We disinfect greenhouse soil between crops and want to stop steaming it.
We need a tracked carrier that drives itself slowly along the beds and disinfects the soil in place with microwaves.

1. Volume: five machines a year.
2. Output: 100 kW of microwaves at 915 MHz, without a break through an eight-hour shift, in air of up to 30 °C.
3. Pass: treat a strip at least 0.8 m wide at about 0.2 m/min. Between beds it must reach 3.5 m/min and turn on the spot, within a clear circle of 6 m.
4. Room: our paths are 1.5 m wide and 1.9 m high under the pipes, and the lift takes 4.4 m of length. The machine must stay inside this as it drives along a path, at work and in travel.
5. Mass and soil: at most 2,500 kg ready to work, and at most 35 kPa average ground pressure.
6. Obstacles: on hard paths it must pass over pipes 70 mm high lying between the tracks.
7. Leakage: under 5 mW/cm² at 50 mm from any outer surface. The microwaves must go off by themselves when the head leaves the soil.
8. Supply: our stationary power unit gives 19 kV at up to 6.5 A, 400 V three-phase with neutral at 32 A, earth and five optical fibres, all in one trailing cable of 26 mm diameter. The cable pulls on the machine with up to 300 N.
9. Stopping: a person must be able to stop it from either side and from behind. It must also stop when it touches something ahead or behind.
10. Surroundings: damp air, soil and spray, and jolts of up to 0.5 g.

The designer's answer:

**What the weight and the heat demand**

I reckon with 1,750 kg dry and 280 kg of cooling water, so 2,030 kg or 19.9 kN. The microwave tube, the reflected power and the magnet put up to 37 kW into the water.

Storing that heat in water alone is simple, but one hour at a 20 K rise takes 37 × 3,600 / (4.19 × 20) = 1,590 kg, which breaks the mass limit. So the machine carries air coolers, and its tank is only a buffer.

**Belts wide enough for loose soil**

Each rubber belt is 250 mm wide and bears over 1,512 mm between idler and sprocket: 19.9 kN / 0.756 m² = 26 kPa. A 180 mm belt gives 37 kPa and fails. Five rollers a side carry 2 kN each on average.

Turning on the spot is the hardest case for the drives. With a friction of 0.8 and tracks 750 mm apart, each belt needs 0.8 × 19.9 × 1,512 / (4 × 750) = 8 kN. A 3.2 N m servo motor through an 800:1 wheel drive gives 3.2 × 800 × 0.84 = 2,150 N m, or 12.5 kN at the sprocket's 172 mm pitch radius. The drive's hub runs on two tapered roller bearings. Two ribs stiffen the plate that holds it against the 20 kN of peak torque.

An M20 screw tensions each idler through a caged spring of 466 N/mm. The spring is squeezed 22 mm at rest (10 kN) and 37 mm at the end of its travel (17 kN), so a stone in the belt can push the idler back 15 mm before it meets a rigid stop.

**Lifting a head on a rigid waveguide**

The head must rise for travel, but the guide to it carries 100 kW. Hinging the head alone needs a moving joint in the guide, where wall current crosses a gap that can arc. Instead the whole microwave plant stands on one deck, which tilts about two pins at the rear from -0.6 to 3.5 degrees. The guide stays rigid.

The price is a heavy lift. I estimate 7.6 kN at the ram, against 10 kN rated; this is still to be tested. The ram stands 1,750 mm from the pivot and uses 125 mm of its 150 mm stroke. Its screw locks itself.

**Two horns for one strip**

The guide is WR-975, 247.65 × 123.8 mm inside. A single horn 960 mm across, in the 690 mm of height available, makes the wave reach its edges 134 mm late, or 0.41 of a wavelength. Two horns with mouths 400 mm across cut this to 20 mm. A T-piece feeds them.

Three brass rods under the guide tune the match. Each weighs under 1 kg, and its stepper and screw push with 150 N.

**Keeping the wave under the shield**

At the front and rear, chambers filled with silicon carbide absorb what runs out. The same 244 mm of absorber beside the horns makes the shield about 1.45 m wide in a 1.5 m path. So the sides get folded chokes instead: grooves 90 mm deep, a good quarter of the 328 mm wave, which take only 92 mm each.

Four sensors measure the gap to the soil. The controller holds the chambers 5 mm above it, with the side plates about 14 mm in the soil. A gap over 10 mm darkens the fibre that releases the 19 kV.

**Shedding 37 kW**

The pump moves 50 L/min, so the water warms by about 11 K. One cooler on the near side has 0.24 m² of finned face. Alone it would have to shed 154 kW/m², so a second one of 0.43 m² follows it in series behind the tank, and the pair sheds 55 kW/m². I estimate a tank 8 K above the air.

**Making five a year**

No part justifies a mould or die.
- Frames are sawn S235 tube, welded. Track frames are laser-cut S355.
- Shield and cabinets are 304 stainless sheet, cut, folded and welded, because they meet soil and spray.
- The guide is welded from aluminium 5052, mostly 4 mm thick, with flanges faced after welding.
- Rollers and axles are turned from C45.

Thin tube can't hold a thread, so turned bushes are welded in. Slots and shims take up the difference between weldments.

Wheel drives, motors, ram, magnetron, magnet, circulator, water load, cooler coils, fans, pump and switchgear are bought.

**Cables and hoses**

The trailing cable ends in a coupler beside the near track. The 19 kV lead crosses the track clamped on top of a chassis tube, about 110 mm above the treads. The 400 V lead follows the deck rail to a plug on the supply cabinet. The fibres run under the cross tubes. Leads between chassis and deck have slack for the lift, and the leads to the touch panel and the door's buttons hang in loops at the hinge side. Water runs from the tank through the pump and a manifold to the loads, then through both coolers.

**Assembly and service**

Chassis first, then the finished track units on dowels, then the deck and ram. The guide is built from the magnetron end forward, each length located on the last by dowels. Side cooler, tank, rear cooler, horn frame, tuner, head, top box and cabinets follow. The rear cooler must come off before the tank, and the 400 V plug is pulled before its door opens.

The rear step is 4 mm plate. It carries boxes, and nobody should stand on it, but someone will. A person of 100 kg who steps up loads it with about 2 kN. With only the rear cross tube under it, 295 mm behind the front edge, that would make 2,000 × 295 / (590 × 4² / 6) = 375 MPa over a width of 590 mm, and S235 yields at 235 MPa. So a second cross tube supports the front edge. It bears 32 MPa, and the plate between the tubes about 190 MPa.

**Check against the brief**

1. Five a year: met, with no special tooling.
2. 100 kW in 30 °C air: to be tested. The estimated tank temperature is 38 °C, and power is cut back above 43 °C. An unbroken shift also takes beds level enough for the gap sensors. The main cabinet has no fan, and I expect it to run about 19 K above the air. The makers of its drives and supplies must confirm full load at 49 °C, or it needs a cooler.
3. Strip: not met, and still to be tested. The horns span 960 mm, but I expect a useful 0.9 m with a weak line between them, so passes must overlap. The line leaves two strips of at most 0.45 m, and a 1.5 m path lets the machine move over by only 178 mm to cover it. The horns' spacing and phase must be worked out anew, which may lengthen the guide. Speed: met, 4 m/min (3.5 asked) at 3,000 rpm and 0.2 m/min at 148 rpm. Turning: met by calculation, in a circle of 5.3 m, of 6 m allowed.
4. Room: met. Width is 1,322 of 1,500 mm over plug and stop button. With the head raised, height is 1,683 of 1,900 mm and length 3.95 of 4.4 m.
5. Mass and pressure: met, 2,030 of 2,500 kg and 26 of 35 kPa.
6. Obstacles: met for 70 mm pipes, with 80 mm under the drives' ribs, which reach 22 mm inward of the belts, 96 mm under the ram's foot and 118 mm under the raised shield's rear edge.
7. Leakage: not met until probes guard the sides, and still to be tested. I expect little margin at the sides on dry soil, and the leakage probes sit only at the ends. The chokes must be kept free of soil. Probes along both sides must shut off the 19 kV too; their number is to be worked out. Cut-off at lift: met by the gap sensors.
8. Supply: met at 400 V, with 19 of 32 A. At 19 kV the tube takes all 6.5 A, so 100 kW needs an efficiency of 81%, which its maker must confirm. The cable's 300 N bends its bracket to about 90 MPa, and 304 yields at about 210 MPa.
9. Stopping: three buttons and two switching edges are in place; the stopping distance is to be tested. Stopping on touch: not met. The rear edge is 468 mm up, and the front one about 390 mm with the head raised, so lower things meet belts or shield first. The plug stands 117 mm outside the front edge. Lower and wider edges are needed. A stop leaves water and air running, to cool the tube.
10. Damp: to be tested. Jolts: not met with the head raised, and still to be tested. At 0.5 g the rear cooler's two bearers, 67 × 12 mm net each, carry 139 N m together, or 43 MPa. The raised deck then loads the ram with 7.6 × 1.5 = 11.4 kN, above its rated 10 kN, which calls for a stronger ram or a travel latch.

One more trade-off remains. The shield is rigid with the deck and can't follow an uneven bed; a tilt of 0.4 degrees alone makes its end gaps differ by about 9 mm. That puts one end at 5 + 4.5 = 9.5 mm, and a rougher bed cuts the power mid-shift. The chambers hang 22 mm above the treads' undersides, so the treads should sink 17 mm. Where they don't sink at all, or sink twice as deep, even a level bed tilts the deck as far, since its pins stand 2.49 m behind the shield's middle. Can the buyer keep the beds this level, and neither harder nor softer?

The side probes, the reworked horns, the new edges and the stronger ram or latch are not in the model that follows yet. They, all the tests and makers' answers named above and the buyer's answer on the beds hold up the release.

design.py (build123d, millimetres) builds the pieces and their assembly, and ends with product, the parts list, where each made piece names the folder of its shop programs. Its other words: bodies: what moves as one, the first standing still; joins: how the copies of a body hold; joints: a tree, each at 0 in the pose drawn; stops: copies that meet at the end of a range; loops: pins that close a linkage; couples: gears, screws, belts and cables; rolls: how it runs on the floor; springs: their two ends; cables: drawn only; order: each copy with the way it comes from, and how far; show: about six seconds of the product at work; along: threaded on before the wire is fixed; carries: the load of its use; yearly: how many are made in a year; spec: the ratings, loads, sizes and flows of such a product; drives: what moves each axis; tools: tool points with their payload. Part 1 of 6:

FILE: design.py
"""Tracked carrier that disinfects greenhouse soil with 100 kW of microwaves at 915 MHz.

X runs rearward from the front of the cabinets, which face -Y. Two track units carry the chassis. The deck tilts on
the chassis and carries the whole microwave plant, so that the rigid guide rises with the horns.
"""
import math
from contextlib import contextmanager

from build123d import *


M3, M4, M5, M6, M8, M10, M12, M16, M20 = 3, 4, 5, 6, 8, 10, 12, 16, 20
CLEAR = {M3: 3.4, M4: 4.5, M5: 5.5, M6: 6.6, M8: 9, M10: 11, M12: 13.5}
PITCH = {M3: 0.5, M4: 0.7, M5: 0.8, M6: 1, M8: 1.25, M10: 1.5, M12: 1.75, M16: 2, M20: 2.5}
CLINCH_HOLE, GLAND_HOLE = {M5: 6.4, M6: 8.7, M8: 10.5}, 20.5
TAPPED_BUSH_D, TAPPED_BUSH_L, TAPPED_BUSH_HOLE = 12, 10, 12.2
EDGE_BREAK = 0.3  # at 45 degrees, on the cut edges of plates, covers and tubes that a hand meets
SIDES = (-1, 1)


def grid(xs, ys):
    return [(x, y) for x in xs for y in ys]


def corners(width, height):
    return grid((-width / 2, width / 2), (-height / 2, height / 2))


def circle_of(diameter, count, start=0):
    angles = [math.radians(start + 360 * k / count) for k in range(count)]
    return [(diameter / 2 * math.cos(a), diameter / 2 * math.sin(a)) for a in angles]


def row(first, step, count):
    return [first + step * k for k in range(count)]


# Rubber track 250 x 72 x 57
TRACK_Y, AXLE_Z, IDLER_X = 375, 205, 260
BELT_W, BELT_PITCH, BELT_LINKS, TEETH = 250, 72, 57, 15
WHEELBASE = (BELT_LINKS - TEETH) * BELT_PITCH / 2
SPROCKET_X = IDLER_X + WHEELBASE
BELT_R, CARCASS_R, GUIDE_LUG_H = 160, 185, 25
WHEEL_T, TOOTH_R = 25, 182

# Track frame
FRAME_GAP, FRAME_T, FRAME_R, ROOF_T = 150, 12, 125, 8
FRAME_Y = TRACK_Y - FRAME_GAP / 2 - FRAME_T
ROOF_X, ROOF_L = 440, 1120
SKID, SKID_L = (25, 30), 500  # carries the upper run
RIB, RIB_X = (60, 10), 1290  # two ribs make a channel of the inner plate, where it carries the wheel drive
HUB_CUT_R = TOOTH_R + 6
ACCESS_X, ACCESS = 765, (60, 100)
BULKHEAD_X, BULKHEAD_Z, BULKHEAD_T = 755, 172, 20

# Rollers on two 6205 ball bearings, idler on two 30205 tapered bearings, packed with grease behind lip seals
ROLLER_XS, ROLLER_D, WAIST_D, WAIST_W = row(540, 240, 5), 120, 66, 76
ROLLER_Z = AXLE_Z - BELT_R + ROLLER_D / 2
BEARING_BORE, BEARING_D, BEARING_W, BEARING_RING, BEARING_FLOAT, IDLER_BEARING_W = 25, 52, 15, 33.6, 0.1, 16.25
AXLE_D, AXLE_TAP_L, WHEEL_BORE, WHEEL_PLAY, IDLER_HUB_D = 30, 26, 44, 5, 78
SPACER_D, SPACER_W, SPACER_NOSE_D, SPACER_NOSE_L, SEAL_W = 35, 14, 32, 1, 7
AXLE_SETBACK = 0.3
IDLER_FLOAT = 0.25  # a 30205's cup stands out up to 0.32 further than drawn (ISO 492); the pair keeps about 0.2 of end play

# Idler fork, recoil spring and tension screw, measured from the idler's axis
FORK_GAP, FORK_T, FORK_H, FORK_NOSE, TAKE_UP, SLACKEN, RECOIL = 128, 10, 40, 35, 25, 50, 15
YOKE_AT, YOKE_T, SPRING_PILOT, RECOIL_BOLT_CIRCLE, RECOIL_BOLT_ANGLE = 165, 20, (64, 22, 12), 122, 30
SPRING_D, SPRING_WIRE, SPRING_COILS, SPRING_FREE, SPRING_L = 106, 20, 5.5, 212, 190  # 466 N/mm: caged at 10 kN, 17 kN at full recoil
TENSION_NUT_AT, RECOIL_BOLTS = YOKE_AT + YOKE_T + SPRING_L, circle_of(RECOIL_BOLT_CIRCLE, 2, RECOIL_BOLT_ANGLE)
SLIDE_RAIL, SLIDE_RAIL_X, SLIDE_RAIL_L = (10, 15), 190, 520
TENSION_AF, TENSION_HEX, TENSION_L, TENSION_THREAD, JOURNAL_D = 30, 40, 110, 105, 16
JOURNAL_L, JOURNAL_HOLE, END_TAP_L, LOCK_WASHER_T = BULKHEAD_T - 1, 16.5, 22, 4

# Wheel drive and motor, measured outward from the inner frame plate
DRIVE_PILOT, DRIVE_BOLTS, DRIVE_NECK = 160, circle_of(200, 8, 22.5), 45
HUB_D, HUB_L, SPROCKET_BOLTS = 200, 170, circle_of(234, 9)
SPROCKET_AT = (FRAME_GAP - WHEEL_T) / 2
TAPER_AT, TAPER_W = (40, 132.5), 32.5  # bearings 30218, back to back
MOTOR_SQ, MOTOR_L, MOTOR_PILOT, MOTOR_BOLTS, MOTOR_FLANGE = 100, 135, 95, circle_of(115, 4, 45), 10
SHAFT_D, TAIL_D, SPIGOT_D, SPIGOT_L = 19, 14, 92, 20
BRAKE_D, BRAKE_L, BRAKE_BOLTS = 87, 42, circle_of(72, 3, 30)
ENCODER_L, ENCODER_BOLTS = 24, circle_of(54, 2)
CUP_D, CUP_L, CUP_END, CUP_SCREW_AT, CUP_GLAND_AT = 98, 100, 4, 6, (0, 30)
CUP_GROOVE_D, CUP_GROOVE_AT, CUP_GROOVE_W, SPIGOT_PLAY = 94.2, 13, 2, 0.15  # squeezes the O-ring 92 x 1.5 by 22 %

# Chassis
BEAM, BEAM_XS, BEAM_Z = (100, 100, 5), (500, 1380), 250
BEAM_PAD, BEAM_BOLTS, BEAM_DOWEL = (200, 120, 8), corners(156, 66), 10
SPINE, SPINE_X, SPINE_Y, SPINE_END = (50, 150, 5), -130, 190, 1710
RAIL, RAIL_Y, CHASSIS_X, CHASSIS_END = (60, 60, 4), 530, -210, 2350
SPINE_Z = BEAM_Z + BEAM[1] / 2 + SPINE[1] / 2
RAIL_Z = SPINE_Z + SPINE[1] / 2 + RAIL[1] / 2
CHASSIS_TOP, EDGE_Y = RAIL_Z + RAIL[1] / 2, RAIL_Y + RAIL[0] / 2
CROSS_L = 2 * RAIL_Y - RAIL[0]
CHASSIS_CROSS_XS = (30, 900, 1480, CHASSIS_END - RAIL[0] / 2)
STEP_X, STEP_T = 1995, 4
STEP_STOP_AT, STOP_BOX, STOP_BOX_SCREWS = (2250, 300), (68, 53), grid([0], (-44, 44))

# Deck
DECK_Z, DECK_T, DECK_END, DECK_RAIL, FRONT_TUBE = 620, 5, 1970, (60, 60, 4), (60, 60, 5)
DECK_RAIL_Z, DECK_UNDER = DECK_Z - DECK_T - DECK_RAIL[1] / 2, DECK_Z - DECK_T - DECK_RAIL[1]

# Head lift: from DIP to LIFT degrees the deck's rails keep a finger's 25 mm from the chassis
PIVOT_X, PIVOT_Z, PIVOT_D, PIVOT_LUG_T, DIP, LIFT = 1650, 492, 20, 10, -0.6, 3.5
HANGER, BUSH_D, BUSH_L, BUSH_FLANGE = (60, 40), 25, 18, (36, 4.4)
RAM_X, RAM_Z, RAM_PINS, RAM_OUT, RAM_PIN = -100, 145, 350, 30, 12
RAM_TOP = RAM_Z + RAM_PINS + RAM_OUT
RAM_GAP, RAM_LUG_T, RAM_BEAM_X, REST_W = 34, 8, 0, 35
REST_H = round(DECK_UNDER - SPINE_Z - SPINE[1] / 2 + (PIVOT_X - RAM_X + REST_W / 2) * math.sin(math.radians(DIP)), 1)
DECK_X = RAM_X - DECK_RAIL[0] / 2
DECK_CROSS_XS = (RAM_X, 555, 1105, PIVOT_X, DECK_END - DECK_RAIL[0] / 2)
DRIVE_CABLE_Y, CLAMP_RISE, CLAMP_WAYS = -110, 25, {11: 50, 8: 20}  # cable diameter and offset in the clamp
RAM_LEAD_X, RAM_LEAD_ZS = -62, (520, 195)  # it passes over the spine and hangs inboard of it, with slack for the lift
DECK_HOLE_D, DECK_HOLES = 30, [(-40, -275), (500, DRIVE_CABLE_Y), (1155, -125), *grid((620, 660, 720, 760), [DRIVE_CABLE_Y])]

# Generator frame
TUBE, PROP, TOP_Z = (40, 40, 3), (30, 30, 3), 1380
HALF = TUBE[0] / 2
PORTAL_X, PORTAL_Y, CAGE_XS, CAGE_Y = -55, 210, (555, 1105), 510
CAGE_MID = (CAGE_Y - PORTAL_Y) / 2
UPRIGHT_L = TOP_Z - TUBE[1] - DECK_Z
GAUGE_ZS, COVER_ZS, PANEL_T = (710, 900), (680, 980, 1280), 2
GAUGES = {"Leakage monitor": (20, 60), "Pressure switch": (-160, 60), "Air thermometer": (-PORTAL_Y, 160), "Sensor hub": (-PORTAL_Y, 280)}
GAUGE_SCREWS, COVER_STOP_Z = [(0, -42), (0, 42)], 200
GAUGE_STUDS = [(u - y, z + v) for y, z in GAUGES.values() for u, v in GAUGE_SCREWS]
SHELF_X, SHELF_T, SHELF_SCREW_XS = 215, 3, (240, 510)

# Waveguide WR-975, with the flange CPR975F: 18 bolts at a pitch of 2 inches, and dowels in the free corners
GUIDE_A, GUIDE_B, GUIDE_T, GUIDE_Z = 247.65, 123.8, 4, 1050
OUTER_A, OUTER_B = GUIDE_A + 2 * GUIDE_T, GUIDE_B + 2 * GUIDE_T
FLANGE, FLANGE_T, FLANGE_X, FLANGE_Y, FLANGE_PITCH = (337, 213), 15, 149.2, 87.3, 50.8
FLANGE_BOLTS = grid((-FLANGE_X, FLANGE_X), (0, -FLANGE_PITCH, FLANGE_PITCH)) + grid(row(-2.5 * FLANGE_PITCH, FLANGE_PITCH, 6), (-FLANGE_Y, FLANGE_Y))
DOWEL_D, DOWEL_HOLE, FLANGE_DOWELS = 8, 8.2, corners(2 * FLANGE_X, 2 * FLANGE_Y)
GUIDE_BEND_R, EAR_Y = 5, 170
EAR_PIN_D, EAR_PIN_L, EAR_PIN_THREAD, EAR_PIN_SLOT = 8, 10, 11, 9  # the guide can rise off the portal when the head is set down
HORN_X, HORN_Y, TEE_ARM, TEE_STUB = -840, 280, 182, 280
NECK_Z, MITRE, MOUTH = 898, 110, (310, 400)
MOUTH_RIM, MOUTH_T = 35, 5
MOUTH_BOLTS = grid((-MOUTH[0] / 2 - 23, MOUTH[0] / 2 + 23), row(-195, 130, 4)) + grid(row(-120, 120, 3), (-MOUTH[1] / 2 - 23, MOUTH[1] / 2 + 23))
SHIM_T, MOUTH_GASKET_W = 3, 10  # shims and gaskets are picked at assembly, 1 to 6 thick, so that no bolt pulls the guide
SPLIT_ROD_D, SPLIT_ROD_X, AIR_PORT_X, SENSE_PORT_X = 25, -20, 80, 150
AIR_BOSS_D, AIR_BOSS_H, AIR_HOLE = 22, 12, 6
WINDOW, WINDOW_T, IRIS_T, IRIS_COUNT, IRIS_W = (264, 140), 10, 4, 2, 190
TUNER_X = HORN_X + TEE_STUB + WINDOW_T + IRIS_COUNT * IRIS_T
MAIN_GUIDE_X, CIRCULATOR_X, LAUNCHER_X, LOAD_Y = -98, 95, 515, 210
TUNER_L, MAIN_GUIDE_L = MAIN_GUIDE_X - TUNER_X - 2 * FLANGE_T, CIRCULATOR_X - MAIN_GUIDE_X - 2 * FLANGE_T
JUNCTION_X = (CIRCULATOR_X + LAUNCHER_X) / 2
CIRCULATOR_H, JACK_Y, JACK_POST_L, JACK_CAP_T, JACK_HEAD = 260, 70, 238, 12, 28
PROBE_X, PROBE_SCREWS = 25, corners(44, 84)

# Tuner, measured down from the guide's floor
TUNER_MID, ROD_XS, ROD_D, ROD_STROKE, TUNER_FLOOR_T = -330, row(-110, 110, 3), 30, 60, 10
CHOKE_L, CHOKE_D, CHOKE_FLANGE, CHOKE_SCREWS = 57, 40, (66, 8), circle_of(53, 4, 45)  # a quarter wave long in PTFE
CHOKE_BORE, CHOKE_SLEEVE_D, CHOKE_BARB_D, CHOKE_BARB_L, CHOKE_COLLAR = 34, 33.94, 34.8, 2, 25
ROD_L, ROD_NOSE_R, ROD_BORE, ROD_BORE_L, NUT_SCREWS = CHOKE_L + CHOKE_COLLAR + ROD_STROKE, 6, 10.5, 88, circle_of(16, 2)
ROD_YOKE_AT, ROD_YOKE_T, PILLAR_D, PILLAR_Y, PILLAR_L, PILLAR_STUD = ROD_L - TUNER_FLOOR_T, 6, 12, 45, 142.5, 9
PILLAR_TAP_L, PILLAR_RELIEF_D, PILLAR_RELIEF_W, TOMMY_HOLE = 14, 4.6, 2, 4
STEPPER_SCREWS, STEPPER_PLATE_T, HOME_X = corners(31, 31), 4, -33
TUNER_COVER, TUNER_COVER_SCREWS, TUNER_GLAND_AT = (320, 200, 275), corners(348, 140), 245
TUNER_BACK_SCREWS = grid([-84], (60, 220))

# Magnetron and magnet
TUBE_X, BACKSHORT, SOCKET_T, SOCKET_D = 915, 110, 12, 130
LAUNCHER_L = TUBE_X + BACKSHORT - LAUNCHER_X - FLANGE_T
LAUNCHER_FLOOR_T, LAUNCHER_SLOT, LAUNCHER_WASHER_T = 10, 10, 3  # the floor's ears and tail carry magnet and magnetron
MAGNET_Z, MAGNET_H = GUIDE_Z + GUIDE_B / 2 + SOCKET_T, 170
DOME_BLOWER_SCREWS, DOME_VENTS = corners(130, 90), [spot for ring in range(1, 6) for spot in circle_of(20 * ring, 6 * ring)]
MAGNET_BOLTS, MAGNETRON_BOLTS, ARC_X = corners(270, 290), circle_of(196, 4, 45), 660
ANODE_HEAD_D, STEM_FOOT, BACKSHORT_EARTHS = 120, MAGNET_H + 55, {"anode": (0, 0), "launcher": (90, -30)}
G2, G2_PITCH, FILTER_NECK, FILTER_D, FILTER_L = 59.61, 2.309, 14, 120, 70  # pipe thread G2

# Horn frame and shield
HORN_FRAME_Y, FOOT_X, KNEE_Z, SLOPE, POST_X, PROP_X = 465, -1350, 320, 40, -335, -1005
TOP_BAR_X, TOP_BAR_BOLT_YS = PORTAL_X - TUBE[0], (-120, 120)
TIE_PAD_T, TIE_BOLT_YS, BRACKET_T = 8, (385, 422), 6
SLEEVE_D, SLEEVE_T, SLEEVE_HOLE = 17.2, 2.9, 17.5  # keep the bolts from crushing the tubes
TRAY_L, TRAY_W, TRAY_TOP, TRAY_T, SKIRT_Z = 1250, 1170, 225, 4, 3
TRAY_Y, BASE_Z = TRAY_W / 2 - TRAY_T, TRAY_TOP - TUBE[1]
BASE_L, BASE_FLANGE_L = 1066, 720
BASE_SCREWS = grid((-300, 0, 300), (HALF - TRAY_Y, TRAY_Y - HALF))
TOP_ROW, MID_ROW, LOW_ROW = grid(row(-480, 192, 6), [TRAY_TOP - HALF]), grid(row(-320, 80, 9), [BASE_Z - 28]), grid(row(-330, 110, 7), [40])
WEAR_STRIP, SADDLE_X, SADDLE_H = (720, 52, 6), -470, 14
CHAMBER, CHAMBER_T, CHAMBER_R, CHAMBER_CAP_T = [(375, BASE_Z - TRAY_T), (375, 22), (619, 22), (619, 95), (530, BASE_Z - TRAY_T)], 2, 42, 6
# What runs out under a chamber rises through the windows in its floor, and through a PTFE sole, into the absorber
CHAMBER_WINDOW, CHAMBER_WINDOW_YS, SOLE_W, SOLE_T = (130, 350), row(-370, 370, 3), 154, 8
SOLE_X = (CHAMBER[1][0] + CHAMBER[2][0]) / 2
CHAMBER_SCREWS = [(398, 155), (398, 70), (495, 44), (594, 70), (522, 155)]
RUB_BAR_D, RUB_BAR_T = 16, 2
SKIRT_CHOKE_W, SKIRT_CHOKE_DEPTH, SKIRT_CHOKE_T = 88, 90, 2  # inside; a good quarter wave deep at 915 MHz
BUMPER_REACH, BUMPER_W, BUMPER_T, BUMPER_DROOP, BUMPER_YS = 200, 95, 5, 7, (-528, -25, 25, 528)

# Sensors that look at the soil just outside both slots, under the bumper and under two brackets at the rear
SHIELD_SENSORS, SENSOR_SCREWS, SENSOR_FOOT_T, SENSOR_BODY = {"Leakage probe": 280, "Soil sensor": 500}, grid([0], (-25, 25)), 5, 30
FRONT_SENSOR_BACK, REAR_SENSOR_X, SENSOR_Z, SENSOR_BRACKET = 38, HORN_X + 670, 209, (170, 300, 5)
SENSOR_BRACKET_AT = (POST_X + HALF + SENSOR_BRACKET[0] / 2, sum(SHIELD_SENSORS.values()) / 2)

# Top box and what stands in front of it
TOP_BOX, TOP_BOX_T, HOOD_RIM, HOOD_GAP, TUB_LIP = (590, 760, 220), 2, 20, 2, 24
TUB_X, TUB_Y, TUB_H = TOP_BOX[0] / 2 - TOP_BOX_T - 1, TOP_BOX[1] / 2 - TOP_BOX_T - 1, TOP_BOX[2] - TOP_BOX_T - HOOD_GAP
TOP_BOX_X = sum(CAGE_XS) / 2
TOP_BOX_SCREW_XS, HOOD_END_SCREWS, HOOD_SIDE_SCREWS = (600, 1060), grid((-278, 278), row(-350, 140, 6)), grid(row(-140, 140, 3), (-363, 363))
HOOD_SCREWS = HOOD_END_SCREWS + HOOD_SIDE_SCREWS
AIR_SWITCH_Z, AIR_SWITCH_HOLE, AIR_SWITCH_SCREWS = 62, 3, grid([0], (-19, 19))
TRANSFORMER_AT, TRANSFORMER_SCREWS, TOP_GLAND_YS, TOP_GLAND_Z = (900, 330), corners(130, 190), (300, 360, 470), 1470
GUARD_SCREWS, COLLAR_D, COLLAR_L, FINGER_W = corners(250, 250) + circle_of(250, 4), 130, 46, 8
HOOD_SWITCH_Y, HOOD_SWITCH_Z, HOOD_SWITCH_SCREWS = 320, 170, grid((-25, 25), [0])  # in opposite corners of the box
OUTER_EARTHS, INNER_EARTHS = {"top box": (1060, 230), "box bond": (1060, 440)}, {"screen": (1040, 300), "hood lead": (640, -60)}
HOOD_EARTH = (700, -60)
NOZZLE_ANGLE, NOZZLE_TIP, NOZZLE_L, NOZZLE_Z, NOZZLE_SCREWS = 122, 85, 175, 108, grid((-35, 35), [130])
BLOWER_AT, BLOWER_SCREWS, BLOWER_Z, BLOWER_AXIS_Z, BLOWER_NOSE_D, BLOWER_NOSE_L = (430, 390), corners(110, 100), 95, 68, 56, 125
MANIFOLD_XS, MANIFOLD_YS, MANIFOLD_SCREWS = (420, 480), row(-110, 80, 4), [(450, -172), (450, 262)]
AIR_PUMP_AT, AIR_PUMP_SCREWS = (305, -90), corners(96, 120)

# Cabinets: front x, floor z, width, height, depth
CABINETS = {"Main": (380, DECK_Z, 760, 760, 350), "Supply": (10, DECK_Z, 368, 380, 350), "Control": (10, DECK_Z + 380, 368, 380, 315)}
CABINET_BACK, SKIN, LIP, DOOR_OUT, DOOR_RIM = -PORTAL_Y - HALF - 2, 1.5, 35, 15.5, 12.5
HINGE_IN, HINGE_NIB, LOCK_X, SEAL_SQUEEZE = 12, 7.5, 60, 1.4
LOCKS = {"Main": grid([LOCK_X], (142, 618)), "Supply": [(LOCK_X, 190)], "Control": [(LOCK_X, 190)]}
HINGE_Z, KNUCKLE_L = 70, 30
DOOR_SWINGS = {"Main": 177, "Supply": 129, "Control": 98}  # until each meets its neighbour
BUTTON_HOLE, STOP_AT = 22.3, (120, 190)
BUTTONS = {"Reset button": (120, 285), "Ready lamp": (208, 285), "Mode switch": (208, 190), "Fault lamp": (295, 58)}
SCREEN_AT, SCREEN, SCREEN_CUT, SCREEN_SCREWS = (405, 598), (254, 190), (216, 156), corners(236, 172)
INLET_AT, INLET_SCREWS, INLET_Z = (46, 78), corners(44, 76), 62
GLANDS = {"Supply": grid(row(-43, -70, 3), [220]) + grid(row(-43, -70, 2), [155]), "Control": grid(row(-43, -70, 4), (130, 65))}
MAIN_SWITCH_AT = (-283, 249)
BACK_GLANDS = grid((80, 120, 240, 280, 340, 380, 480, 600, 420, 540, 40, 660), [65])
PASSAGE, PASSAGE_D = (-150, 65), 50  # between neighbouring cabinets

# Inside the cabinets, measured on the mounting plate
PLATE_T, PLATE_RISE, DIN_L = 2.5, 25, 240
PLATES = {"Main": (60, 130, 720), "Supply": (49, 50, 340), "Control": (49, 50, 340)}  # inset, bottom, top
DIN_RAILS = {"Main": [(230, 600), (520, 600)], "Supply": [(184, 280), (184, 110)], "Control": [(184, 285)]}
DIN_SCREWS = [(-90, 0), (90, 0)]
STARTERS = {"pump": 158, "fan": 181}
DIN_DEVICES = {"Main": [("Fibre converter", 0, 140), ("Release transmitter", 0, 195), ("Power supply", 0, 280), ("Controller", 1, 520)],
               "Supply": [("Main breaker", 0, 110), *[("Overload starter", 0, x) for x in STARTERS.values()], ("Stop contactor", 0, 215),
                          ("Stop contactor", 0, 260), ("Terminal row", 1, 150), ("Lift relay", 1, 270)],
               "Control": [("Input module", 0, 140), ("Safety relay", 0, 260)]}
WALL_UNITS = [("Servo drive", 260), ("Servo drive", 360), ("Magnet supply", 480), ("Filament controller", 600)]
WALL_UNIT_Z, WALL_UNIT_SCREWS = 290, [(0, -112), (0, 112)]
BOARD, BOARD_AT, BOARD_SCREWS, BOARD_HOLE, STANDOFF_D, STANDOFF_L = (140, 100, 1.6), (205, 125), corners(130, 90), 3.2, 4.2, 12
SUPPLY_PLUG_AT, ROD_PLUGS_AT = (57, 0), grid([-55], row(-28, 28, 3))
BUS_PINS_AT = (SUPPLY_PLUG_AT[0], SUPPLY_PLUG_AT[1] - 5.5)

# Tank, pump and dry cooler
TANK, TANK_AT, TANK_T, TANK_FLOOR_T, LID_T = (550, 730, 740), (1455, 165), 3, 4, 2
TANK_BOLTS, TANK_PORT, LID_SCREW_XS, LID_SCREW_DOWN, FILLER_AT = corners(586, 480), (165, 70), (-230, 230), 14, (-150, 150)
TANK_SENSOR_PORT = (-100, 500)
G34, G34_PITCH, SOCKET_BOSS = 26.44, 1.814, (36, 20)  # pipe thread G3/4
PUMP_AT, PUMP_BOLTS = (800, TANK_AT[1] + TANK_PORT[0]), corners(130, 170)
COIL_X, COIL, COIL_Y, COOLER_T, COOLER_BASE_H, COOLER_BASE_T = 1168, (494, 176, 553), -470, 2, 60, 3
COIL_SCREWS, FAN_Z, FAN_SCREWS = grid((60, 434), (-30, 50)), 265, corners(410, 410)
FIN_DEPTH, TAIL_OUT, COOLER_BOLTS = 130, 40, grid((15, 250, 430, 610), [COIL[1] / 2 + 18])
HEADER_L, HEADER_Z, HEADER_H, HEADER_SCREW_ZS, HEADER_PORTS = 132, 15, 500, (110, 460), [(548, 60), (588, 160)]

# Second dry cooler, across the deck's end behind the tank. It is measured from the middle of its underside, with Y toward the tank
REAR_COIL, REAR_COIL_AT, REAR_COIL_RIM = (846, COIL[1], 545), (1992, 153), 24
REAR_FAN_PITCH, REAR_FAN_Z = 432, 295
REAR_FANS = grid((-REAR_FAN_PITCH / 2, REAR_FAN_PITCH / 2), [REAR_FAN_Z])
REAR_FAN_STUDS = [(x + u, z + v) for x, z in REAR_FANS for u, v in FAN_SCREWS]
REAR_PANEL_HOLE = 7  # ISO 273 coarse, for M6
REAR_PANEL_SCREWS = grid(row(-390, 195, 5), (REAR_COIL_RIM / 2, REAR_COIL[2] - REAR_COIL_RIM / 2))
REAR_HEADER_X, REAR_INLET, REAR_OUTLET_X, REAR_OUTLET_Y = -453, (110, 500), -393, 116
COIL_BEARER, COIL_BEARER_X = (300, 80, 12), 300
BEARER_SCREWS, BEARER_BOLTS = grid((20, 90), (-22, 22)), grid([285], (-22, 22))  # into the coil and into the deck, from the bearer's rear end
REAR_OUTLET_Z = TANK_FLOOR_T + TANK_PORT[1] - COIL_BEARER[2]

# Earth studs
LUG_L, PLATE_EARTH, DOOR_EARTH, STEP_EARTHS = 20, (110, 195), (110, 135), grid([2045], (-290, -350))
DECK_EARTHS = {"deck": (1880, -290), "deck by the box": (1030, 440), "deck by the launcher": (1030, 100)}

# Trailing cable
COUPLER_AT, COUPLER_SCREW_XS, COUPLER_SCREW_Z, COUPLER_Z, CLIP_X = (1375, -622), (1345, 1405), 492, 462, 1190
COUPLER_BRACKET_T, SPLICE_AT, SPLICE_SCREWS = 8, (2130, -460), corners(176, 60)

# Weld-on clamps DIN 3015-1 keep the supply leads off the near track and the soil
MAINS_LEAD, HIGH_VOLTAGE_LEAD, FIBRE_LEAD = 22, 12, 8
LEAD_CLAMPS = {MAINS_LEAD: (50, 36), HIGH_VOLTAGE_LEAD: (28, 27), FIBRE_LEAD: (28, 27)}  # length and height of the body
LEAD_CLAMP_W, LEAD_CLAMP_PLATE_T = 30, 3
LEAD_RISE = {d: LEAD_CLAMP_PLATE_T + high / 2 for d, (_, high) in LEAD_CLAMPS.items()}
MAINS_CLAMP_XS = (200, 650)  # ahead of these the lead is free, and follows the supply door
TRACK_CLAMP_YS, FIBRE_Y = (-TRACK_Y, -SPINE_Y), -100

UP, DOWN, FORE, AFT, NEAR, FAR = (0, 0, 1), (0, 0, -1), (-1, 0, 0), (1, 0, 0), (0, -1, 0), (0, 1, 0)
CUT = Mode.SUBTRACT


# ---------------------------------------------------------------- features, used inside BuildPart and BuildSketch

def block(x0, x1, y0, y1, z0, z1, mode=Mode.ADD):
    with Locations(((x0 + x1) / 2, (y0 + y1) / 2, (z0 + z1) / 2)):
        Box(abs(x1 - x0), abs(y1 - y0), abs(z1 - z0), mode=mode)


def boss(d, z0, z1, spots=((0, 0),), plane=Plane.XY, mode=Mode.ADD):
    """Round features from z0 to z1, at spots of the plane."""
    with Locations(*[plane.location * Pos(x, y, (z0 + z1) / 2) for x, y in spots]):
        Cylinder(d / 2, abs(z1 - z0), mode=mode)


def drill(d, z0, z1, spots=((0, 0),), plane=Plane.XY):
    boss(d, z0, z1, spots, plane, CUT)


def turn(*outline, mode=Mode.ADD):
    """Revolves an outline of (radius, z) about Z."""
    with BuildSketch(Plane.XZ) as half:
        Polygon(*outline, align=None)
    revolve(half.sketch, Axis.Z, mode=mode)


def hexagon(across_flats, z0, z1, mode=Mode.ADD):
    with BuildSketch(Plane.XY.offset(z0)) as section:
        RegularPolygon(across_flats / 2, 6, major_radius=False)
    extrude(section.sketch, z1 - z0, mode=mode)


def field(x0, x1, y0, y1, mode=Mode.ADD):
    with Locations(((x0 + x1) / 2, (y0 + y1) / 2)):
        Rectangle(abs(x1 - x0), abs(y1 - y0), mode=mode)


def holes(d, spots):
    with Locations(*spots):
        Circle(d / 2, mode=CUT)


def slots(d, spots, angle=0):
    """They take up 3 mm either way between weldments."""
    with Locations(*spots):
        SlotCenterToCenter(6, d, angle, mode=CUT)


def fold(plane, path, t, radius, start, end):
    """Sheet of thickness t that lies left of the path, folded with that inside radius, from start to end along the plane's normal."""
    path = [Vector(*p) for p in path]
    ways = [(b - a).normalized() for a, b in zip(path, path[1:])]
    lefts = [Vector(-w.Y, w.X) for w in ways]
    other = [p + (a + b) * (t / (1 + a.dot(b))) for p, a, b in zip(path, lefts[:1] + lefts, lefts + lefts[-1:])]
    with BuildSketch(plane.offset(start)) as section:
        Polygon(*[(p.X, p.Y) for p in path + other[::-1]], align=None)
        for k in range(1, len(path) - 1):
            outer, inner = (path[k], other[k]) if ways[k - 1].cross(ways[k]).Z > 0 else (other[k], path[k])
            fillet(section.vertices().sort_by_distance(inner)[0], radius)
            fillet(section.vertices().sort_by_distance(outer)[0], radius + t)
    extrude(section.sketch, end - start, dir=plane.z_dir)


def box_tube(size, x0, x1):
    """Box section (wide, high, wall) along X."""
    wide, high, wall = size
    with BuildSketch(Plane.YZ.offset(x0)) as section:
        RectangleRounded(wide, high, 2 * wall)
        RectangleRounded(wide - 2 * wall, high - 2 * wall, wall, mode=CUT)
    extrude(section.sketch, x1 - x0)


def mitre(x, angle, keep):
    """Saw cut through the axis at x, which leans toward +X at the top by the angle. keep: 1 for what lies beyond it, -1 for what lies before."""
    a = math.radians(angle)
    split(bisect_by=Plane((x, 0, 0), z_dir=(keep * math.cos(a), 0, -keep * math.sin(a))))


def plain_tube(size, length):
    with BuildPart() as tube:
        box_tube(size, -length / 2, length / 2)
    return tube.part


def plain_plate(length, width, t, *drilled):
    """A rectangle about its middle, with sets of holes (diameter, spots)."""
    with BuildPart() as plate:
        with BuildSketch():
            Rectangle(length, width)
            for d, spots in drilled:
                holes(d, spots)
        extrude(amount=t)
    return plate.part


# ---------------------------------------------------------------- standard fasteners

HEX_AF = {M5: 8, M6: 10, M8: 13, M10: 16, M12: 18, M16: 24, M20: 30}
HEX_HEAD = {M6: 4, M8: 5.3, M10: 6.4, M12: 7.5}
CAP_HEAD = {M3: (5.5, 2.5), M4: (7, 3), M5: (8.5, 4), M6: (10, 5), M8: (13, 6), M12: (18, 10)}
BUTTON_HEAD = {M5: (9.5, 2.75, 3), M6: (10.5, 3.3, 4)}
SHOULDER_HEAD = {8: 13, 12: 18, 20: 30}


def shank(d, length):
    turn((0, 0), (0, -length), (0.42 * d, -length), (d / 2, 0.08 * d - length), (d / 2, 0))


def hex_bolt(d, length):
    with BuildPart() as bolt:
        hexagon(HEX_AF[d], 0, HEX_HEAD[d])
        shank(d, length)
    return bolt.part


def cap_screw(d, length):
    head, key = CAP_HEAD[d]
    with BuildPart() as screw:
        boss(head, 0, d)
        hexagon(key, 0.45 * d, d, CUT)
        shank(d, length)
    return screw.part


def button_screw(d, length):
    head, high, key = BUTTON_HEAD[d]
    with BuildPart() as screw:
        boss(head, 0, high)
        fillet(screw.edges().sort_by(Axis.Z)[-1], 0.85 * high)
        hexagon(key, 0.4 * high, high, CUT)
        shank(d, length)
    return screw.part


def hex_nut(d, high, across_flats=None):
    with BuildPart() as nut:
        hexagon(across_flats or HEX_AF[d], 0, high)
        drill(d, 0, high)
    return nut.part


def lock_nut(d, steel, high):
    with BuildPart() as nut:
        hexagon(HEX_AF[d], 0, steel)
        turn((0, steel), (0.47 * HEX_AF[d], steel), (0.4 * HEX_AF[d], high), (0, high))
        drill(d, 0, high)
    return nut.part


def make_set_screw():
    with BuildPart() as screw:
        shank(M3, 6)
        hexagon(1.5, -2, 0, CUT)
    return screw.part


def clinch_nut(d, body, high):
    with BuildPart() as nut:
        turn((d / 2, -0.9), (CLINCH_HOLE[d] / 2, -0.9), (CLINCH_HOLE[d] / 2, 0), (body / 2, 0), (body / 2, high), (d / 2, high))
    return nut.part


def make_tapped_bush():
    return plain_ring(TAPPED_BUSH_D, M6, TAPPED_BUSH_L)


def make_clinch_stud():
    with BuildPart() as stud:
        boss(M5, 0, 15)
        chamfer(stud.edges().sort_by(Axis.Z)[-1], 0.6)
    return stud.part


def make_serrated_washer():
    return plain_ring(10, 5.3, 1.2)


def make_earth_lug():
    with BuildPart() as lug:
        boss(10, 0, 1)
        block(0, 14, -2.4, 2.4, 0, 1)
        boss(5.6, 12, LUG_L, [(0, 3)], Plane.YZ)
        drill(3.6, 14, LUG_L, [(0, 3)], Plane.YZ)
        drill(5.3, 0, 1)
    return lug.part


def plain_ring(outside, bore, high):
    with BuildPart() as ring:
        boss(outside, 0, high)
        drill(bore, 0, high)
    return ring.part


def dowel(d, length):
    with BuildPart() as pin:
        boss(d, 0, length)
        chamfer(pin.edges().filter_by(GeomType.CIRCLE), 0.1 * d)
    return pin.part


def shoulder_screw(d, length, thread, thread_l):
    """ISO 7379, shoulder f9."""
    with BuildPart() as screw:
        boss(SHOULDER_HEAD[d], 0, 0.7 * d)
        hexagon(d / 2, 0.3 * d, 0.7 * d, CUT)
        shank(d - 0.04, length)
        shank(thread, length + thread_l)
    return screw.part


# ---------------------------------------------------------------- track units

def belt_stations(shift):
    """A frame at every pitch of the belt, on the line through the wheels' middles, with Y pointing outward."""
    wrap, stations = TEETH * BELT_PITCH / 2, []
    for s in row(shift * BELT_PITCH, BELT_PITCH, BELT_LINKS):
        lap, s = divmod(s, WHEELBASE + wrap)
        x, angle = min(s, WHEELBASE), -180 * max(s - WHEELBASE, 0) / wrap
        stations.append(Location((WHEELBASE - x, 0), angle + 180) if lap else Location((x, 0), angle))
    return stations


def make_rubber_belt():
    with BuildPart() as belt:
        with BuildSketch():
            with Locations((WHEELBASE / 2, 0)):
                SlotCenterToCenter(WHEELBASE, 2 * CARCASS_R)
                SlotCenterToCenter(WHEELBASE, 2 * BELT_R, mode=CUT)
        extrude(amount=BELT_W / 2, both=True)
        with BuildSketch():  # windows for the sprocket's teeth
            with Locations(*belt_stations(0)):
                field(-19, 19, BELT_R - 5, CARCASS_R + 5)
        extrude(amount=WHEEL_T / 2 + 3, both=True, mode=CUT)
        with BuildSketch():  # straight tread bars
            with Locations(*belt_stations(0.5)):
                Polygon((-16, CARCASS_R - 2), (16, CARCASS_R - 2), (11, AXLE_Z), (-11, AXLE_Z), align=None)
        extrude(amount=BELT_W / 2, both=True)
        tip = BELT_R - GUIDE_LUG_H
        with BuildSketch(Plane.XY.offset(17), Plane.XY.offset(-34)):  # guide horns of the iron cores
            with Locations(*belt_stations(0.5)):
                Polygon((-7, tip), (7, tip), (13, BELT_R + 1), (-13, BELT_R + 1), align=None)
        extrude(amount=17)
    return belt.part


def track_plate_outline():
    """Common to both frame plates, about the idler's axis."""
    with Locations((WHEELBASE / 2, 0)):
        SlotCenterToCenter(WHEELBASE, 2 * FRAME_R)
    with Locations(((SLACKEN - TAKE_UP) / 2, 0)):  # the idler's screw head runs here and stops the slide
        SlotOverall(TAKE_UP + SLACKEN + CAP_HEAD[M12][0] + 0.2, CAP_HEAD[M12][0] + 2.5, mode=CUT)
    holes(CLEAR[M12], [(x - IDLER_X, ROLLER_Z - AXLE_Z) for x in ROLLER_XS])


def make_inner_track_plate():
    with BuildPart() as plate:
        with BuildSketch():
            track_plate_outline()
            holes(DRIVE_PILOT + 0.7, [(WHEELBASE, 0)])
            holes(CLEAR[M12], [(WHEELBASE + x, y) for x, y in DRIVE_BOLTS])
            holes(M12, [(beam - IDLER_X + x, BEAM_Z - AXLE_Z + y) for beam in BEAM_XS for x, y in BEAM_BOLTS])
            holes(BEAM_DOWEL, [(beam - IDLER_X, BEAM_Z - AXLE_Z) for beam in BEAM_XS])
        extrude(amount=FRAME_T)
    return plate.part


def make_outer_track_plate():
    with BuildPart() as plate:
        with BuildSketch():
            track_plate_outline()
            holes(2 * HUB_CUT_R, [(WHEELBASE, 0)])
            field(WHEELBASE - 152, WHEELBASE, -FRAME_R, FRAME_R, CUT)
            with Locations((ACCESS_X - IDLER_X, 0)):
                SlotOverall(ACCESS[1], ACCESS[0], rotation=90, mode=CUT)
        extrude(amount=FRAME_T)
    return plate.part


def make_drive_rib():
    """With both ribs, the belt's 20 kN at peak torque bend the plate to 70 MPa."""
    with BuildPart() as rib:
        Box(SPROCKET_X - RIB_X, *RIB)
    return rib.part


def make_track_roof():
    return plain_plate(ROOF_L, FRAME_GAP, ROOF_T)


def make_belt_skid():
    with BuildPart() as skid:
        Box(SKID_L + 2 * SKID[1], *SKID)
        mitre(-SKID_L / 2, 45, 1)
        mitre(SKID_L / 2, -45, -1)
    return skid.part


def make_bulkhead():
    with BuildPart() as bulkhead:
        with BuildSketch():
            field(-FRAME_GAP / 2, FRAME_GAP / 2, BULKHEAD_Z - AXLE_Z, FRAME_R - 2 * ROOF_T)
            holes(JOURNAL_HOLE, [(0, 0)])
        extrude(amount=BULKHEAD_T)
    return bulkhead.part


def make_slide_rail():
    with BuildPart() as rail:
        Box(SLIDE_RAIL_L, *SLIDE_RAIL)
    return rail.part


def bearing_seats(span, width, tight):
    """Bore of a wheel that runs between walls this far apart: two seats for bearing and seal, with shoulders and lead-ins."""
    end, shoulder, r = span / 2 - WHEEL_PLAY, span / 2 - SPACER_W - width, (BEARING_D - tight) / 2
    half = [(WHEEL_BORE / 2, shoulder), (r, shoulder), (r, end - 1), (r + 1, end), (0, end)]
    turn(*half, *[(x, -z) for x, z in half[::-1]], mode=CUT)


def make_roller():
    with BuildPart() as roller:
        Cylinder(ROLLER_D / 2, FRAME_GAP - 2 * WHEEL_PLAY)
        chamfer(roller.edges().filter_by(GeomType.CIRCLE), 3)
        turn((WAIST_D / 2, -WAIST_W / 2), (ROLLER_D, -WAIST_W / 2), (ROLLER_D, WAIST_W / 2), (WAIST_D / 2, WAIST_W / 2), mode=CUT)
        bearing_seats(FRAME_GAP, BEARING_W + BEARING_FLOAT, 0.014)  # 52 M7
    return roller.part


def make_idler_hub():
    with BuildPart() as hub:
        Cylinder(IDLER_HUB_D / 2, FORK_GAP - 2 * WHEEL_PLAY)
        chamfer(hub.edges().filter_by(GeomType.CIRCLE), 1)
        bearing_seats(FORK_GAP, IDLER_BEARING_W + IDLER_FLOAT, 0.04)  # 52 P7
    return hub.part


def make_idler_disc():
    with BuildPart() as disc:
        with BuildSketch():
            Circle(BELT_R)
            holes(IDLER_HUB_D + 0.4, [(0, 0)])
            holes(60, circle_of(196, 6))
        extrude(amount=WHEEL_T)
    return disc.part


def axle(span):
    end, shoulder, r = span / 2 - AXLE_SETBACK, span / 2 - SPACER_W - BEARING_W, (BEARING_BORE - 0.01) / 2
    half = [(AXLE_D / 2, shoulder), (r, shoulder), (r, end - 1), (r - 1, end), (0, end)]
    with BuildPart() as shaft:
        turn(*half, *[(x, -z) for x, z in half[::-1]])
        for side in SIDES:
            drill(M12, side * end, side * (end - AXLE_TAP_L))
    return shaft.part


def make_roller_axle():
    return axle(FRAME_GAP)


def make_idler_axle():
    return axle(FORK_GAP)


def make_axle_spacer():
    """Clamps the inner ring with its nose; the seal's lips run on the rest."""
    bore, nose, r = BEARING_BORE / 2 + 0.05, SPACER_NOSE_D / 2, SPACER_D / 2
    with BuildPart() as spacer:
        turn((bore + 0.4, 0), (nose, 0), (nose, SPACER_NOSE_L), (r, SPACER_NOSE_L), (r, SPACER_W - 2.5), (r - 1, SPACER_W), (bore, SPACER_W), (bore, 0.4))
    return spacer.part


def make_wheel_seal():
    """DIN 3760 AS, with its dust lip toward z = 0."""
    r, rim = SPACER_D / 2, BEARING_D / 2
    with BuildPart() as seal:
        turn((r, 0.3), (r + 1.5, 0), (rim - 0.6, 0), (rim, 0.7), (rim, SEAL_W), (rim - 2.4, SEAL_W), (rim - 2.4, 2), (r + 2.1, 2), (r + 2.5, 6.5),
             (r + 1.6, 6.5), (r, 5), (r + 1.4, 1.4), (r, 0.7))
    return seal.part


def make_bearing_inner_ring():
    return plain_ring(BEARING_RING, BEARING_BORE, BEARING_W)


def make_bearing_outer_ring():
    return plain_ring(BEARING_D, BEARING_RING + 0.1, BEARING_W)


def make_idler_bearing_cone():
    """Ring, rollers and cage as one"""
    bore, front = BEARING_BORE / 2, IDLER_BEARING_W - BEARING_W
    with BuildPart() as cone:
        turn((bore, front), (20.75, front), (23.65, 13), (20, IDLER_BEARING_W), (bore, IDLER_BEARING_W))
    return cone.part


def make_idler_bearing_cup():
    with BuildPart() as cup:
        turn((20.5, 0), (BEARING_D / 2, 0), (BEARING_D / 2, 13), (23.7, 13))
    return cup.part

def make_fork_cheek():
    with BuildPart() as cheek:
        with BuildSketch() as outline:
            field(-FORK_NOSE, TENSION_NUT_AT - RECOIL, -FORK_H / 2, FORK_H / 2)  # its tail meets the tension nut at full recoil
            chamfer(outline.vertices(), 3)
            holes(CLEAR[M12], [(0, 0)])
        extrude(amount=FORK_T)
    return cheek.part


def spring_seat(width, height, *drilled):
    """A bar across the fork, with a round seat for the spring and two ears for the screws that cage it."""
    with BuildPart() as seat:
        with BuildSketch():
            Rectangle(width, height)
            Circle(SPRING_D / 2 + 2)
            SlotCenterToCenter(RECOIL_BOLT_CIRCLE, 22, RECOIL_BOLT_ANGLE)
            for side in SIDES:
                field(0, side * (FORK_GAP / 2 - 4), 0, side * RECOIL_BOLTS[0][1])
            for d, spots in drilled:
                holes(d, spots)
        extrude(amount=YOKE_T)
    return seat.part


def make_fork_yoke():
    return spring_seat(FORK_GAP, FORK_H - 10, (CLEAR[M12], RECOIL_BOLTS))


def make_tension_nut():
    return spring_seat(FORK_GAP + 2 * FORK_T, FORK_H, (M12, RECOIL_BOLTS), (M20, [(0, 0)]))


def make_spring_pilot():
    return plain_ring(*SPRING_PILOT)


def make_recoil_spring():
    return plain_ring(SPRING_D, SPRING_D - 2 * SPRING_WIRE, SPRING_L)


def make_tension_screw():
    """The hexagon's rear face thrusts on the bulkhead at z = 0."""
    tip, r = TENSION_HEX + TENSION_L, JOURNAL_D / 2
    with BuildPart() as screw:
        turn((0, -JOURNAL_L), (r - 0.5, -JOURNAL_L), (r, 0.5 - JOURNAL_L), (r, 0), (M20 / 2, 0), (M20 / 2, tip - 2), (M20 / 2 - 2, tip), (0, tip))
        hexagon(TENSION_AF, 0, TENSION_HEX)
        drill(M8, -JOURNAL_L, END_TAP_L - JOURNAL_L)
    return screw.part


def make_sprocket():
    with BuildPart() as sprocket:
        with BuildSketch() as outline:
            Circle(BELT_R)
            with PolarLocations(0, TEETH, 90):
                Polygon((BELT_R - 4, -17), (TOOTH_R, -8), (TOOTH_R, 8), (BELT_R - 4, 17), align=None)
            fillet([v for v in outline.vertices() if math.hypot(v.X, v.Y) > TOOTH_R], 6)
            holes(HUB_D + 0.8, [(0, 0)])
            holes(CLEAR[M12], SPROCKET_BOLTS)
        extrude(amount=WHEEL_T)
    return sprocket.part


def make_drive_spindle():
    with BuildPart() as spindle:
        turn((0, -DRIVE_NECK), (70, -DRIVE_NECK), (70, -14), (DRIVE_PILOT / 2 - 1, -14), (DRIVE_PILOT / 2, -13), (DRIVE_PILOT / 2, 0),
             (115, 0), (115, 22), (55, 22), (55, TAPER_AT[0]), (45, TAPER_AT[0]), (45, TAPER_AT[1]), (55, TAPER_AT[1]), (55, 142), (0, 142))
        drill(MOTOR_PILOT + 0.05, -DRIVE_NECK, 4 - DRIVE_NECK)
        drill(36.1, -DRIVE_NECK, 142)
        drill(M12, 0, 22, DRIVE_BOLTS)
        drill(M8, -DRIVE_NECK, 20 - DRIVE_NECK, MOTOR_BOLTS)
    return spindle.part


def make_drive_hub():
    inner, outer = TAPER_AT[0] + TAPER_W, TAPER_AT[1] - TAPER_W
    with BuildPart() as hub:
        turn((90, 25), (HUB_D / 2, 25), (HUB_D / 2, SPROCKET_AT - 16), (130, SPROCKET_AT - 16), (130, SPROCKET_AT), (HUB_D / 2, SPROCKET_AT),
             (HUB_D / 2, HUB_L - 14), (HUB_D / 2 - 6, HUB_L - 8), (66, HUB_L - 8), (60, HUB_L), (0, HUB_L), (0, 150), (80, 150),
             (80, outer), (72, outer), (72, inner), (80, inner), (80, 36), (90, 36))
        drill(M12, SPROCKET_AT - 16, SPROCKET_AT, SPROCKET_BOLTS)
        boss(13, HUB_L - 8, HUB_L - 2, circle_of(162, 10))  # cover screws
    return hub.part


def make_drive_cap():
    with BuildPart() as cap:
        turn((0, 0), (32, 0), (29, 4), (0, 4))
        hexagon(12, 1, 4, CUT)
    return cap.part


def make_drive_bearing_cone():
    with BuildPart() as cone:
        turn((45, 0), (73, 0), (65, TAPER_W), (45, TAPER_W))
    return cone.part


def make_drive_bearing_cup():
    with BuildPart() as cup:
        turn((73.05, 0), (80, 0), (80, TAPER_W), (65.05, TAPER_W))
    return cup.part


def make_drive_face_seal():
    return plain_ring(179.9, 162, 13.9)


def keyed_bore(d, key, z0, z1):
    drill(d, z0, z1)
    block(0, d / 2 + key / 2, -key / 2, key / 2, z0, z1, CUT)


def make_drive_sun_shaft():
    with BuildPart() as sun:
        boss(36, 6 - DRIVE_NECK, 149.5)
        keyed_bore(SHAFT_D, 6, -DRIVE_NECK, 42 - DRIVE_NECK)
    return sun.part


def make_motor_stator():
    with BuildPart() as stator:
        block(-MOTOR_SQ / 2, MOTOR_SQ / 2, -MOTOR_SQ / 2, MOTOR_SQ / 2, SPIGOT_L - MOTOR_L, -MOTOR_FLANGE)
        chamfer(stator.edges().filter_by(Axis.Z), 29)
        block(-MOTOR_SQ / 2, MOTOR_SQ / 2, -MOTOR_SQ / 2, MOTOR_SQ / 2, -MOTOR_FLANGE, 0)
        boss(MOTOR_PILOT, 0, 3)
        boss(SPIGOT_D - SPIGOT_PLAY, -MOTOR_L, SPIGOT_L - MOTOR_L)
        chamfer(stator.edges().sort_by(Axis.Z)[0], 1)
        boss(26, -MOTOR_SQ / 2, -MOTOR_SQ / 2 - 32, [(0, -100)], Plane.YZ)  # keyed M23 power socket
        drill(CLEAR[M8], -MOTOR_FLANGE, 0, MOTOR_BOLTS)
        drill(SHAFT_D + 1.1, -MOTOR_L, 3)
        drill(54, 24.9 - MOTOR_L, -19.9)
        drill(M4, -MOTOR_L, 12 - MOTOR_L, BRAKE_BOLTS)
        for side in SIDES:
            drill(M4, side * SPIGOT_D / 2, side * (SPIGOT_D / 2 - 10), [(0, SPIGOT_L - CUP_SCREW_AT - MOTOR_L)], Plane.YZ)
    return stator.part


def make_motor_rotor():
    with BuildPart() as rotor:
        boss(52, 25 - MOTOR_L, -20)
        boss(SHAFT_D + 1, -MOTOR_L, 6)
        boss(SHAFT_D, 6, 40)
        boss(TAIL_D, -MOTOR_L - BRAKE_L - ENCODER_L - 8, -MOTOR_L)
        block(0, SHAFT_D / 2 + 2.5, -3, 3, 10, 36)  # keys DIN 6885
        block(0, TAIL_D / 2 + 2, -2.5, 2.5, -MOTOR_L - 18, -MOTOR_L - 2)
    return rotor.part


def make_brake_body():
    with BuildPart() as brake:
        boss(BRAKE_D, 0, BRAKE_L)
        drill(26, 0, BRAKE_L)
        drill(61, 5.8, 13.2)
        drill(CLEAR[M4], 0, BRAKE_L, [(x, -y) for x, y in BRAKE_BOLTS])
        drill(M3, BRAKE_L - 9, BRAKE_L, ENCODER_BOLTS)
    return brake.part


def make_brake_disc():
    with BuildPart() as disc:
        boss(25, 0, 20)
        boss(60, 6, 13)
        keyed_bore(TAIL_D, 5, 0, 20)
    return disc.part


def make_encoder_body():
    with BuildPart() as encoder:
        boss(62, 0, 2)
        boss(46, 2, ENCODER_L)
        drill(20.1, 0, ENCODER_L)
        drill(CLEAR[M3], 0, 2, ENCODER_BOLTS)
    return encoder.part


def make_encoder_hub():
    with BuildPart() as hub:
        boss(20, 1, ENCODER_L + 1)
        boss(26, ENCODER_L + 1, ENCODER_L + 7)
        drill(TAIL_D, 0, ENCODER_L + 7)
        drill(M3, 0, 13, [(0, ENCODER_L + 4)], Plane.YZ)
    return hub.part


def make_cover_seal():
    with BuildPart() as ring:
        Torus((SPIGOT_D - SPIGOT_PLAY + CUP_GROOVE_D) / 4, 0.75)
    return ring.part


def make_brake_cover():
    """Its rim seats on the motor's shoulder. The O-ring lies between the screws and the brake."""
    r, bore, floor = CUP_D / 2, SPIGOT_D / 2, CUP_L - CUP_END
    with BuildPart() as cover:
        turn((bore + 0.5, 0), (r, 0), (r, CUP_L - 2), (r - 2, CUP_L), (0, CUP_L), (0, floor), (bore, floor), (bore, 0.5))
        drill(CUP_GROOVE_D, CUP_GROOVE_AT, CUP_GROOVE_AT + CUP_GROOVE_W)
        drill(GLAND_HOLE, floor, CUP_L, [CUP_GLAND_AT])
        drill(CLEAR[M4], -r, r, [(0, CUP_SCREW_AT)], Plane.YZ)
    return cover.part


# ---------------------------------------------------------------- chassis and lift

def make_cross_beam():
    return plain_tube(BEAM, 2 * (FRAME_Y - BEAM_PAD[2]))


def make_beam_pad():
    with BuildPart() as pad:
        with BuildSketch():
            Rectangle(*BEAM_PAD[:2])
            holes(CLEAR[M12], BEAM_BOLTS)
            slots(BEAM_DOWEL + 0.3, [(0, 0)])
        extrude(amount=BEAM_PAD[2])
    return pad.part


def make_spine():
    return plain_tube(SPINE, SPINE_END - SPINE_X)


def make_ram_beam():
    return plain_tube(BEAM, 2 * SPINE_Y - SPINE[0])


def make_far_chassis_rail():
    with BuildPart() as rail:
        box_tube(RAIL, 0, CHASSIS_END - CHASSIS_X)
    return rail.part


def make_near_chassis_rail():
    with BuildPart() as rail:
        add(make_far_chassis_rail())
        drill(TAPPED_BUSH_HOLE, 0, RAIL[0], [(x - CHASSIS_X, COUPLER_SCREW_Z - RAIL_Z) for x in (*COUPLER_SCREW_XS, CLIP_X)], Plane.XZ)
    return rail.part


def make_chassis_cross_tube():
    return plain_tube(RAIL, CROSS_L)


def make_rear_step():
    with BuildPart() as step:
        with BuildSketch():
            field(0, CHASSIS_END - STEP_X - 12, 12 - EDGE_Y, EDGE_Y - 12)
            holes(M5, [(SPLICE_AT[0] - STEP_X + x, SPLICE_AT[1] + y) for x, y in SPLICE_SCREWS])
            holes(M5, [(STEP_STOP_AT[0] - STEP_X + x, STEP_STOP_AT[1] + y) for x, y in STOP_BOX_SCREWS])
            holes(M5, [(x - STEP_X, y) for x, y in STEP_EARTHS])
        extrude(amount=STEP_T)
    return step.part


def make_tail_edge():
    with BuildPart() as edge:
        block(0, 24, 10 - CROSS_L / 2, CROSS_L / 2 - 10, -12, 12)
        fillet(edge.edges().filter_by(Axis.Y).group_by(Axis.X)[-1], 8)
    return edge.part


def make_stop_box():
    side, high = STOP_BOX
    with BuildPart() as box:
        block(-side / 2, side / 2, -side / 2, side / 2, 0, high)
        fillet(box.edges().filter_by(Axis.Z), 5)
        foot_plate(STOP_BOX_SCREWS, M5, 4)
        drill(22, high - 14, high)
    return box.part


def make_rest_block():
    with BuildPart() as rest:
        Box(REST_H, REST_W, REST_W)
    return rest.part


def make_pivot_lug():
    with BuildPart() as lug:
        with BuildSketch() as outline:
            Polygon((-50, -130), (50, -130), (50, -40), (25, 30), (-25, 30), (-50, -40), align=None)
            fillet(outline.vertices(), 15)
            holes(PIVOT_D, [(0, 0)])
        extrude(amount=PIVOT_LUG_T)
    return lug.part


def make_pivot_hanger():
    with BuildPart() as hanger:
        block(-30, DECK_UNDER - PIVOT_Z, -HANGER[0] / 2, HANGER[0] / 2, -HANGER[1] / 2, HANGER[1] / 2)
        Hole(BUSH_D / 2)
    return hanger.part


def make_pivot_bush():
    bore, seat, (flange, thick) = PIVOT_D / 2 + 0.04, BUSH_D / 2 + 0.035, BUSH_FLANGE  # the bore closes by 0.07 when pressed in
    with BuildPart() as bush:
        turn((bore, -BUSH_L), (seat - 0.5, -BUSH_L), (seat, 1 - BUSH_L), (seat, 0), (flange / 2, 0), (flange / 2, thick - 0.5),
             (flange / 2 - 0.5, thick), (bore + 0.5, thick), (bore, thick - 0.5))
    return bush.part


def make_ram_foot():
    rear, top = RAM_BEAM_X - RAM_X + BEAM[0] / 2, SPINE_Z - BEAM[1] / 2 - RAM_Z
    front = rear - BEAM[0]
    with BuildPart() as foot:
        with BuildSketch() as outline:
            Polygon((-24, 16), (-24, -35), (rear - 40, -50), (rear, top), (front, top), (front, 16), align=None)
            fillet([v for v in outline.vertices() if v.Y < top - 1], 14)
            holes(RAM_PIN + 0.2, [(0, 0)])
        extrude(amount=RAM_LUG_T)
    return foot.part


def make_ram_lug():
    top = DECK_UNDER - RAM_TOP
    with BuildPart() as lug:
        with BuildSketch() as outline:
            field(-22, 22, -20, top)
            fillet(outline.vertices().group_by(Axis.Y)[0], 18)
            holes(RAM_PIN + 0.2, [(0, 0)])
        extrude(amount=RAM_LUG_T)
    return lug.part


def make_ram_housing():
    with BuildPart() as housing:
        with BuildSketch(Plane.XY.offset(20)):
            with Locations((-30, 0)):
                SlotCenterToCenter(60, 66)
        extrude(amount=55)
        fillet(housing.edges().group_by(Axis.Z)[0] + housing.edges().group_by(Axis.Z)[-1], 2.5)
        block(-16, 16, -16, 16, 0, 21)
        boss(32, -16, 16, plane=Plane.XZ)
        drill(RAM_PIN + 0.2, -16, 16, plane=Plane.XZ)
        boss(50, 75, RAM_PINS - 25)
        boss(53, RAM_PINS - 39, RAM_PINS - 25)  # end cap with the wiper
        drill(30.3, 75, RAM_PINS)
    return housing.part


def make_ram_motor():
    with BuildPart() as motor:
        boss(56, 75, 190, [(-60, 0)])
        fillet(motor.edges().group_by(Axis.Z)[-1], 3)
    return motor.part


def make_ram_rod():
    with BuildPart() as rod:
        boss(30, 75, RAM_PINS + 15)
        chamfer(rod.edges().group_by(Axis.Z)[-1], 2)
        drill(RAM_PIN + 0.2, -15, 15, [(0, RAM_PINS)], Plane.XZ)
    return rod.part


def tube_plug(size):
    wide, high, wall = size
    with BuildPart() as plug:
        with BuildSketch():
            RectangleRounded(wide, high, 2 * wall)
        extrude(amount=4)
        chamfer(plug.edges().group_by(Axis.Z)[-1], 1.5)
        with BuildSketch():
            RectangleRounded(wide - 2 * wall, high - 2 * wall, wall)
            Rectangle(wide - 2 * wall - 6, high - 2 * wall - 6, mode=CUT)
        extrude(amount=-14)
    return plug.part


def make_deck_rail():
    return plain_tube(DECK_RAIL, DECK_END - CHASSIS_X)


def make_deck_cross_tube():
    return plain_tube(DECK_RAIL, CROSS_L)


def cabinet_bolts(kind):
    _, _, width, _, _ = CABINETS[kind]
    return grid((80, width - 80), (-75, -225))


def deck_bolts():
    spots = [(CABINETS[kind][0] + x, CABINET_BACK + y) for kind in ("Main", "Supply") for x, y in cabinet_bolts(kind)]
    for (x0, y0), bolts in ((TANK_AT, TANK_BOLTS), (PUMP_AT, PUMP_BOLTS), ((COIL_X, COIL_Y), COOLER_BOLTS)):
        spots += [(x0 + x, y0 + y) for x, y in bolts]
    spots += [(REAR_COIL_AT[0] + REAR_COIL[1] / 2 - u, REAR_COIL_AT[1] + side * COIL_BEARER_X + v) for side in SIDES for u, v in BEARER_BOLTS]
    return spots


def make_deck_plate():
    with BuildPart() as plate:
        with BuildSketch():
            field(DECK_X + 10, DECK_END - 10, 10 - EDGE_Y, EDGE_Y - 10)
            holes(CLINCH_HOLE[M8], deck_bolts())
            holes(M5, DECK_EARTHS.values())
            holes(DECK_HOLE_D, DECK_HOLES)
        extrude(amount=DECK_T)
    return plate.part


# ---------------------------------------------------------------- generator frame

def tapped_tube(x0, x1, xs=()):
    """Frame tube with holes for tapped bushes in its upper wall."""
    with BuildPart() as tube:
        box_tube(TUBE, x0, x1)
        if xs:
            drill(TAPPED_BUSH_HOLE, 0, HALF, grid(xs, [0]))
    return tube.part
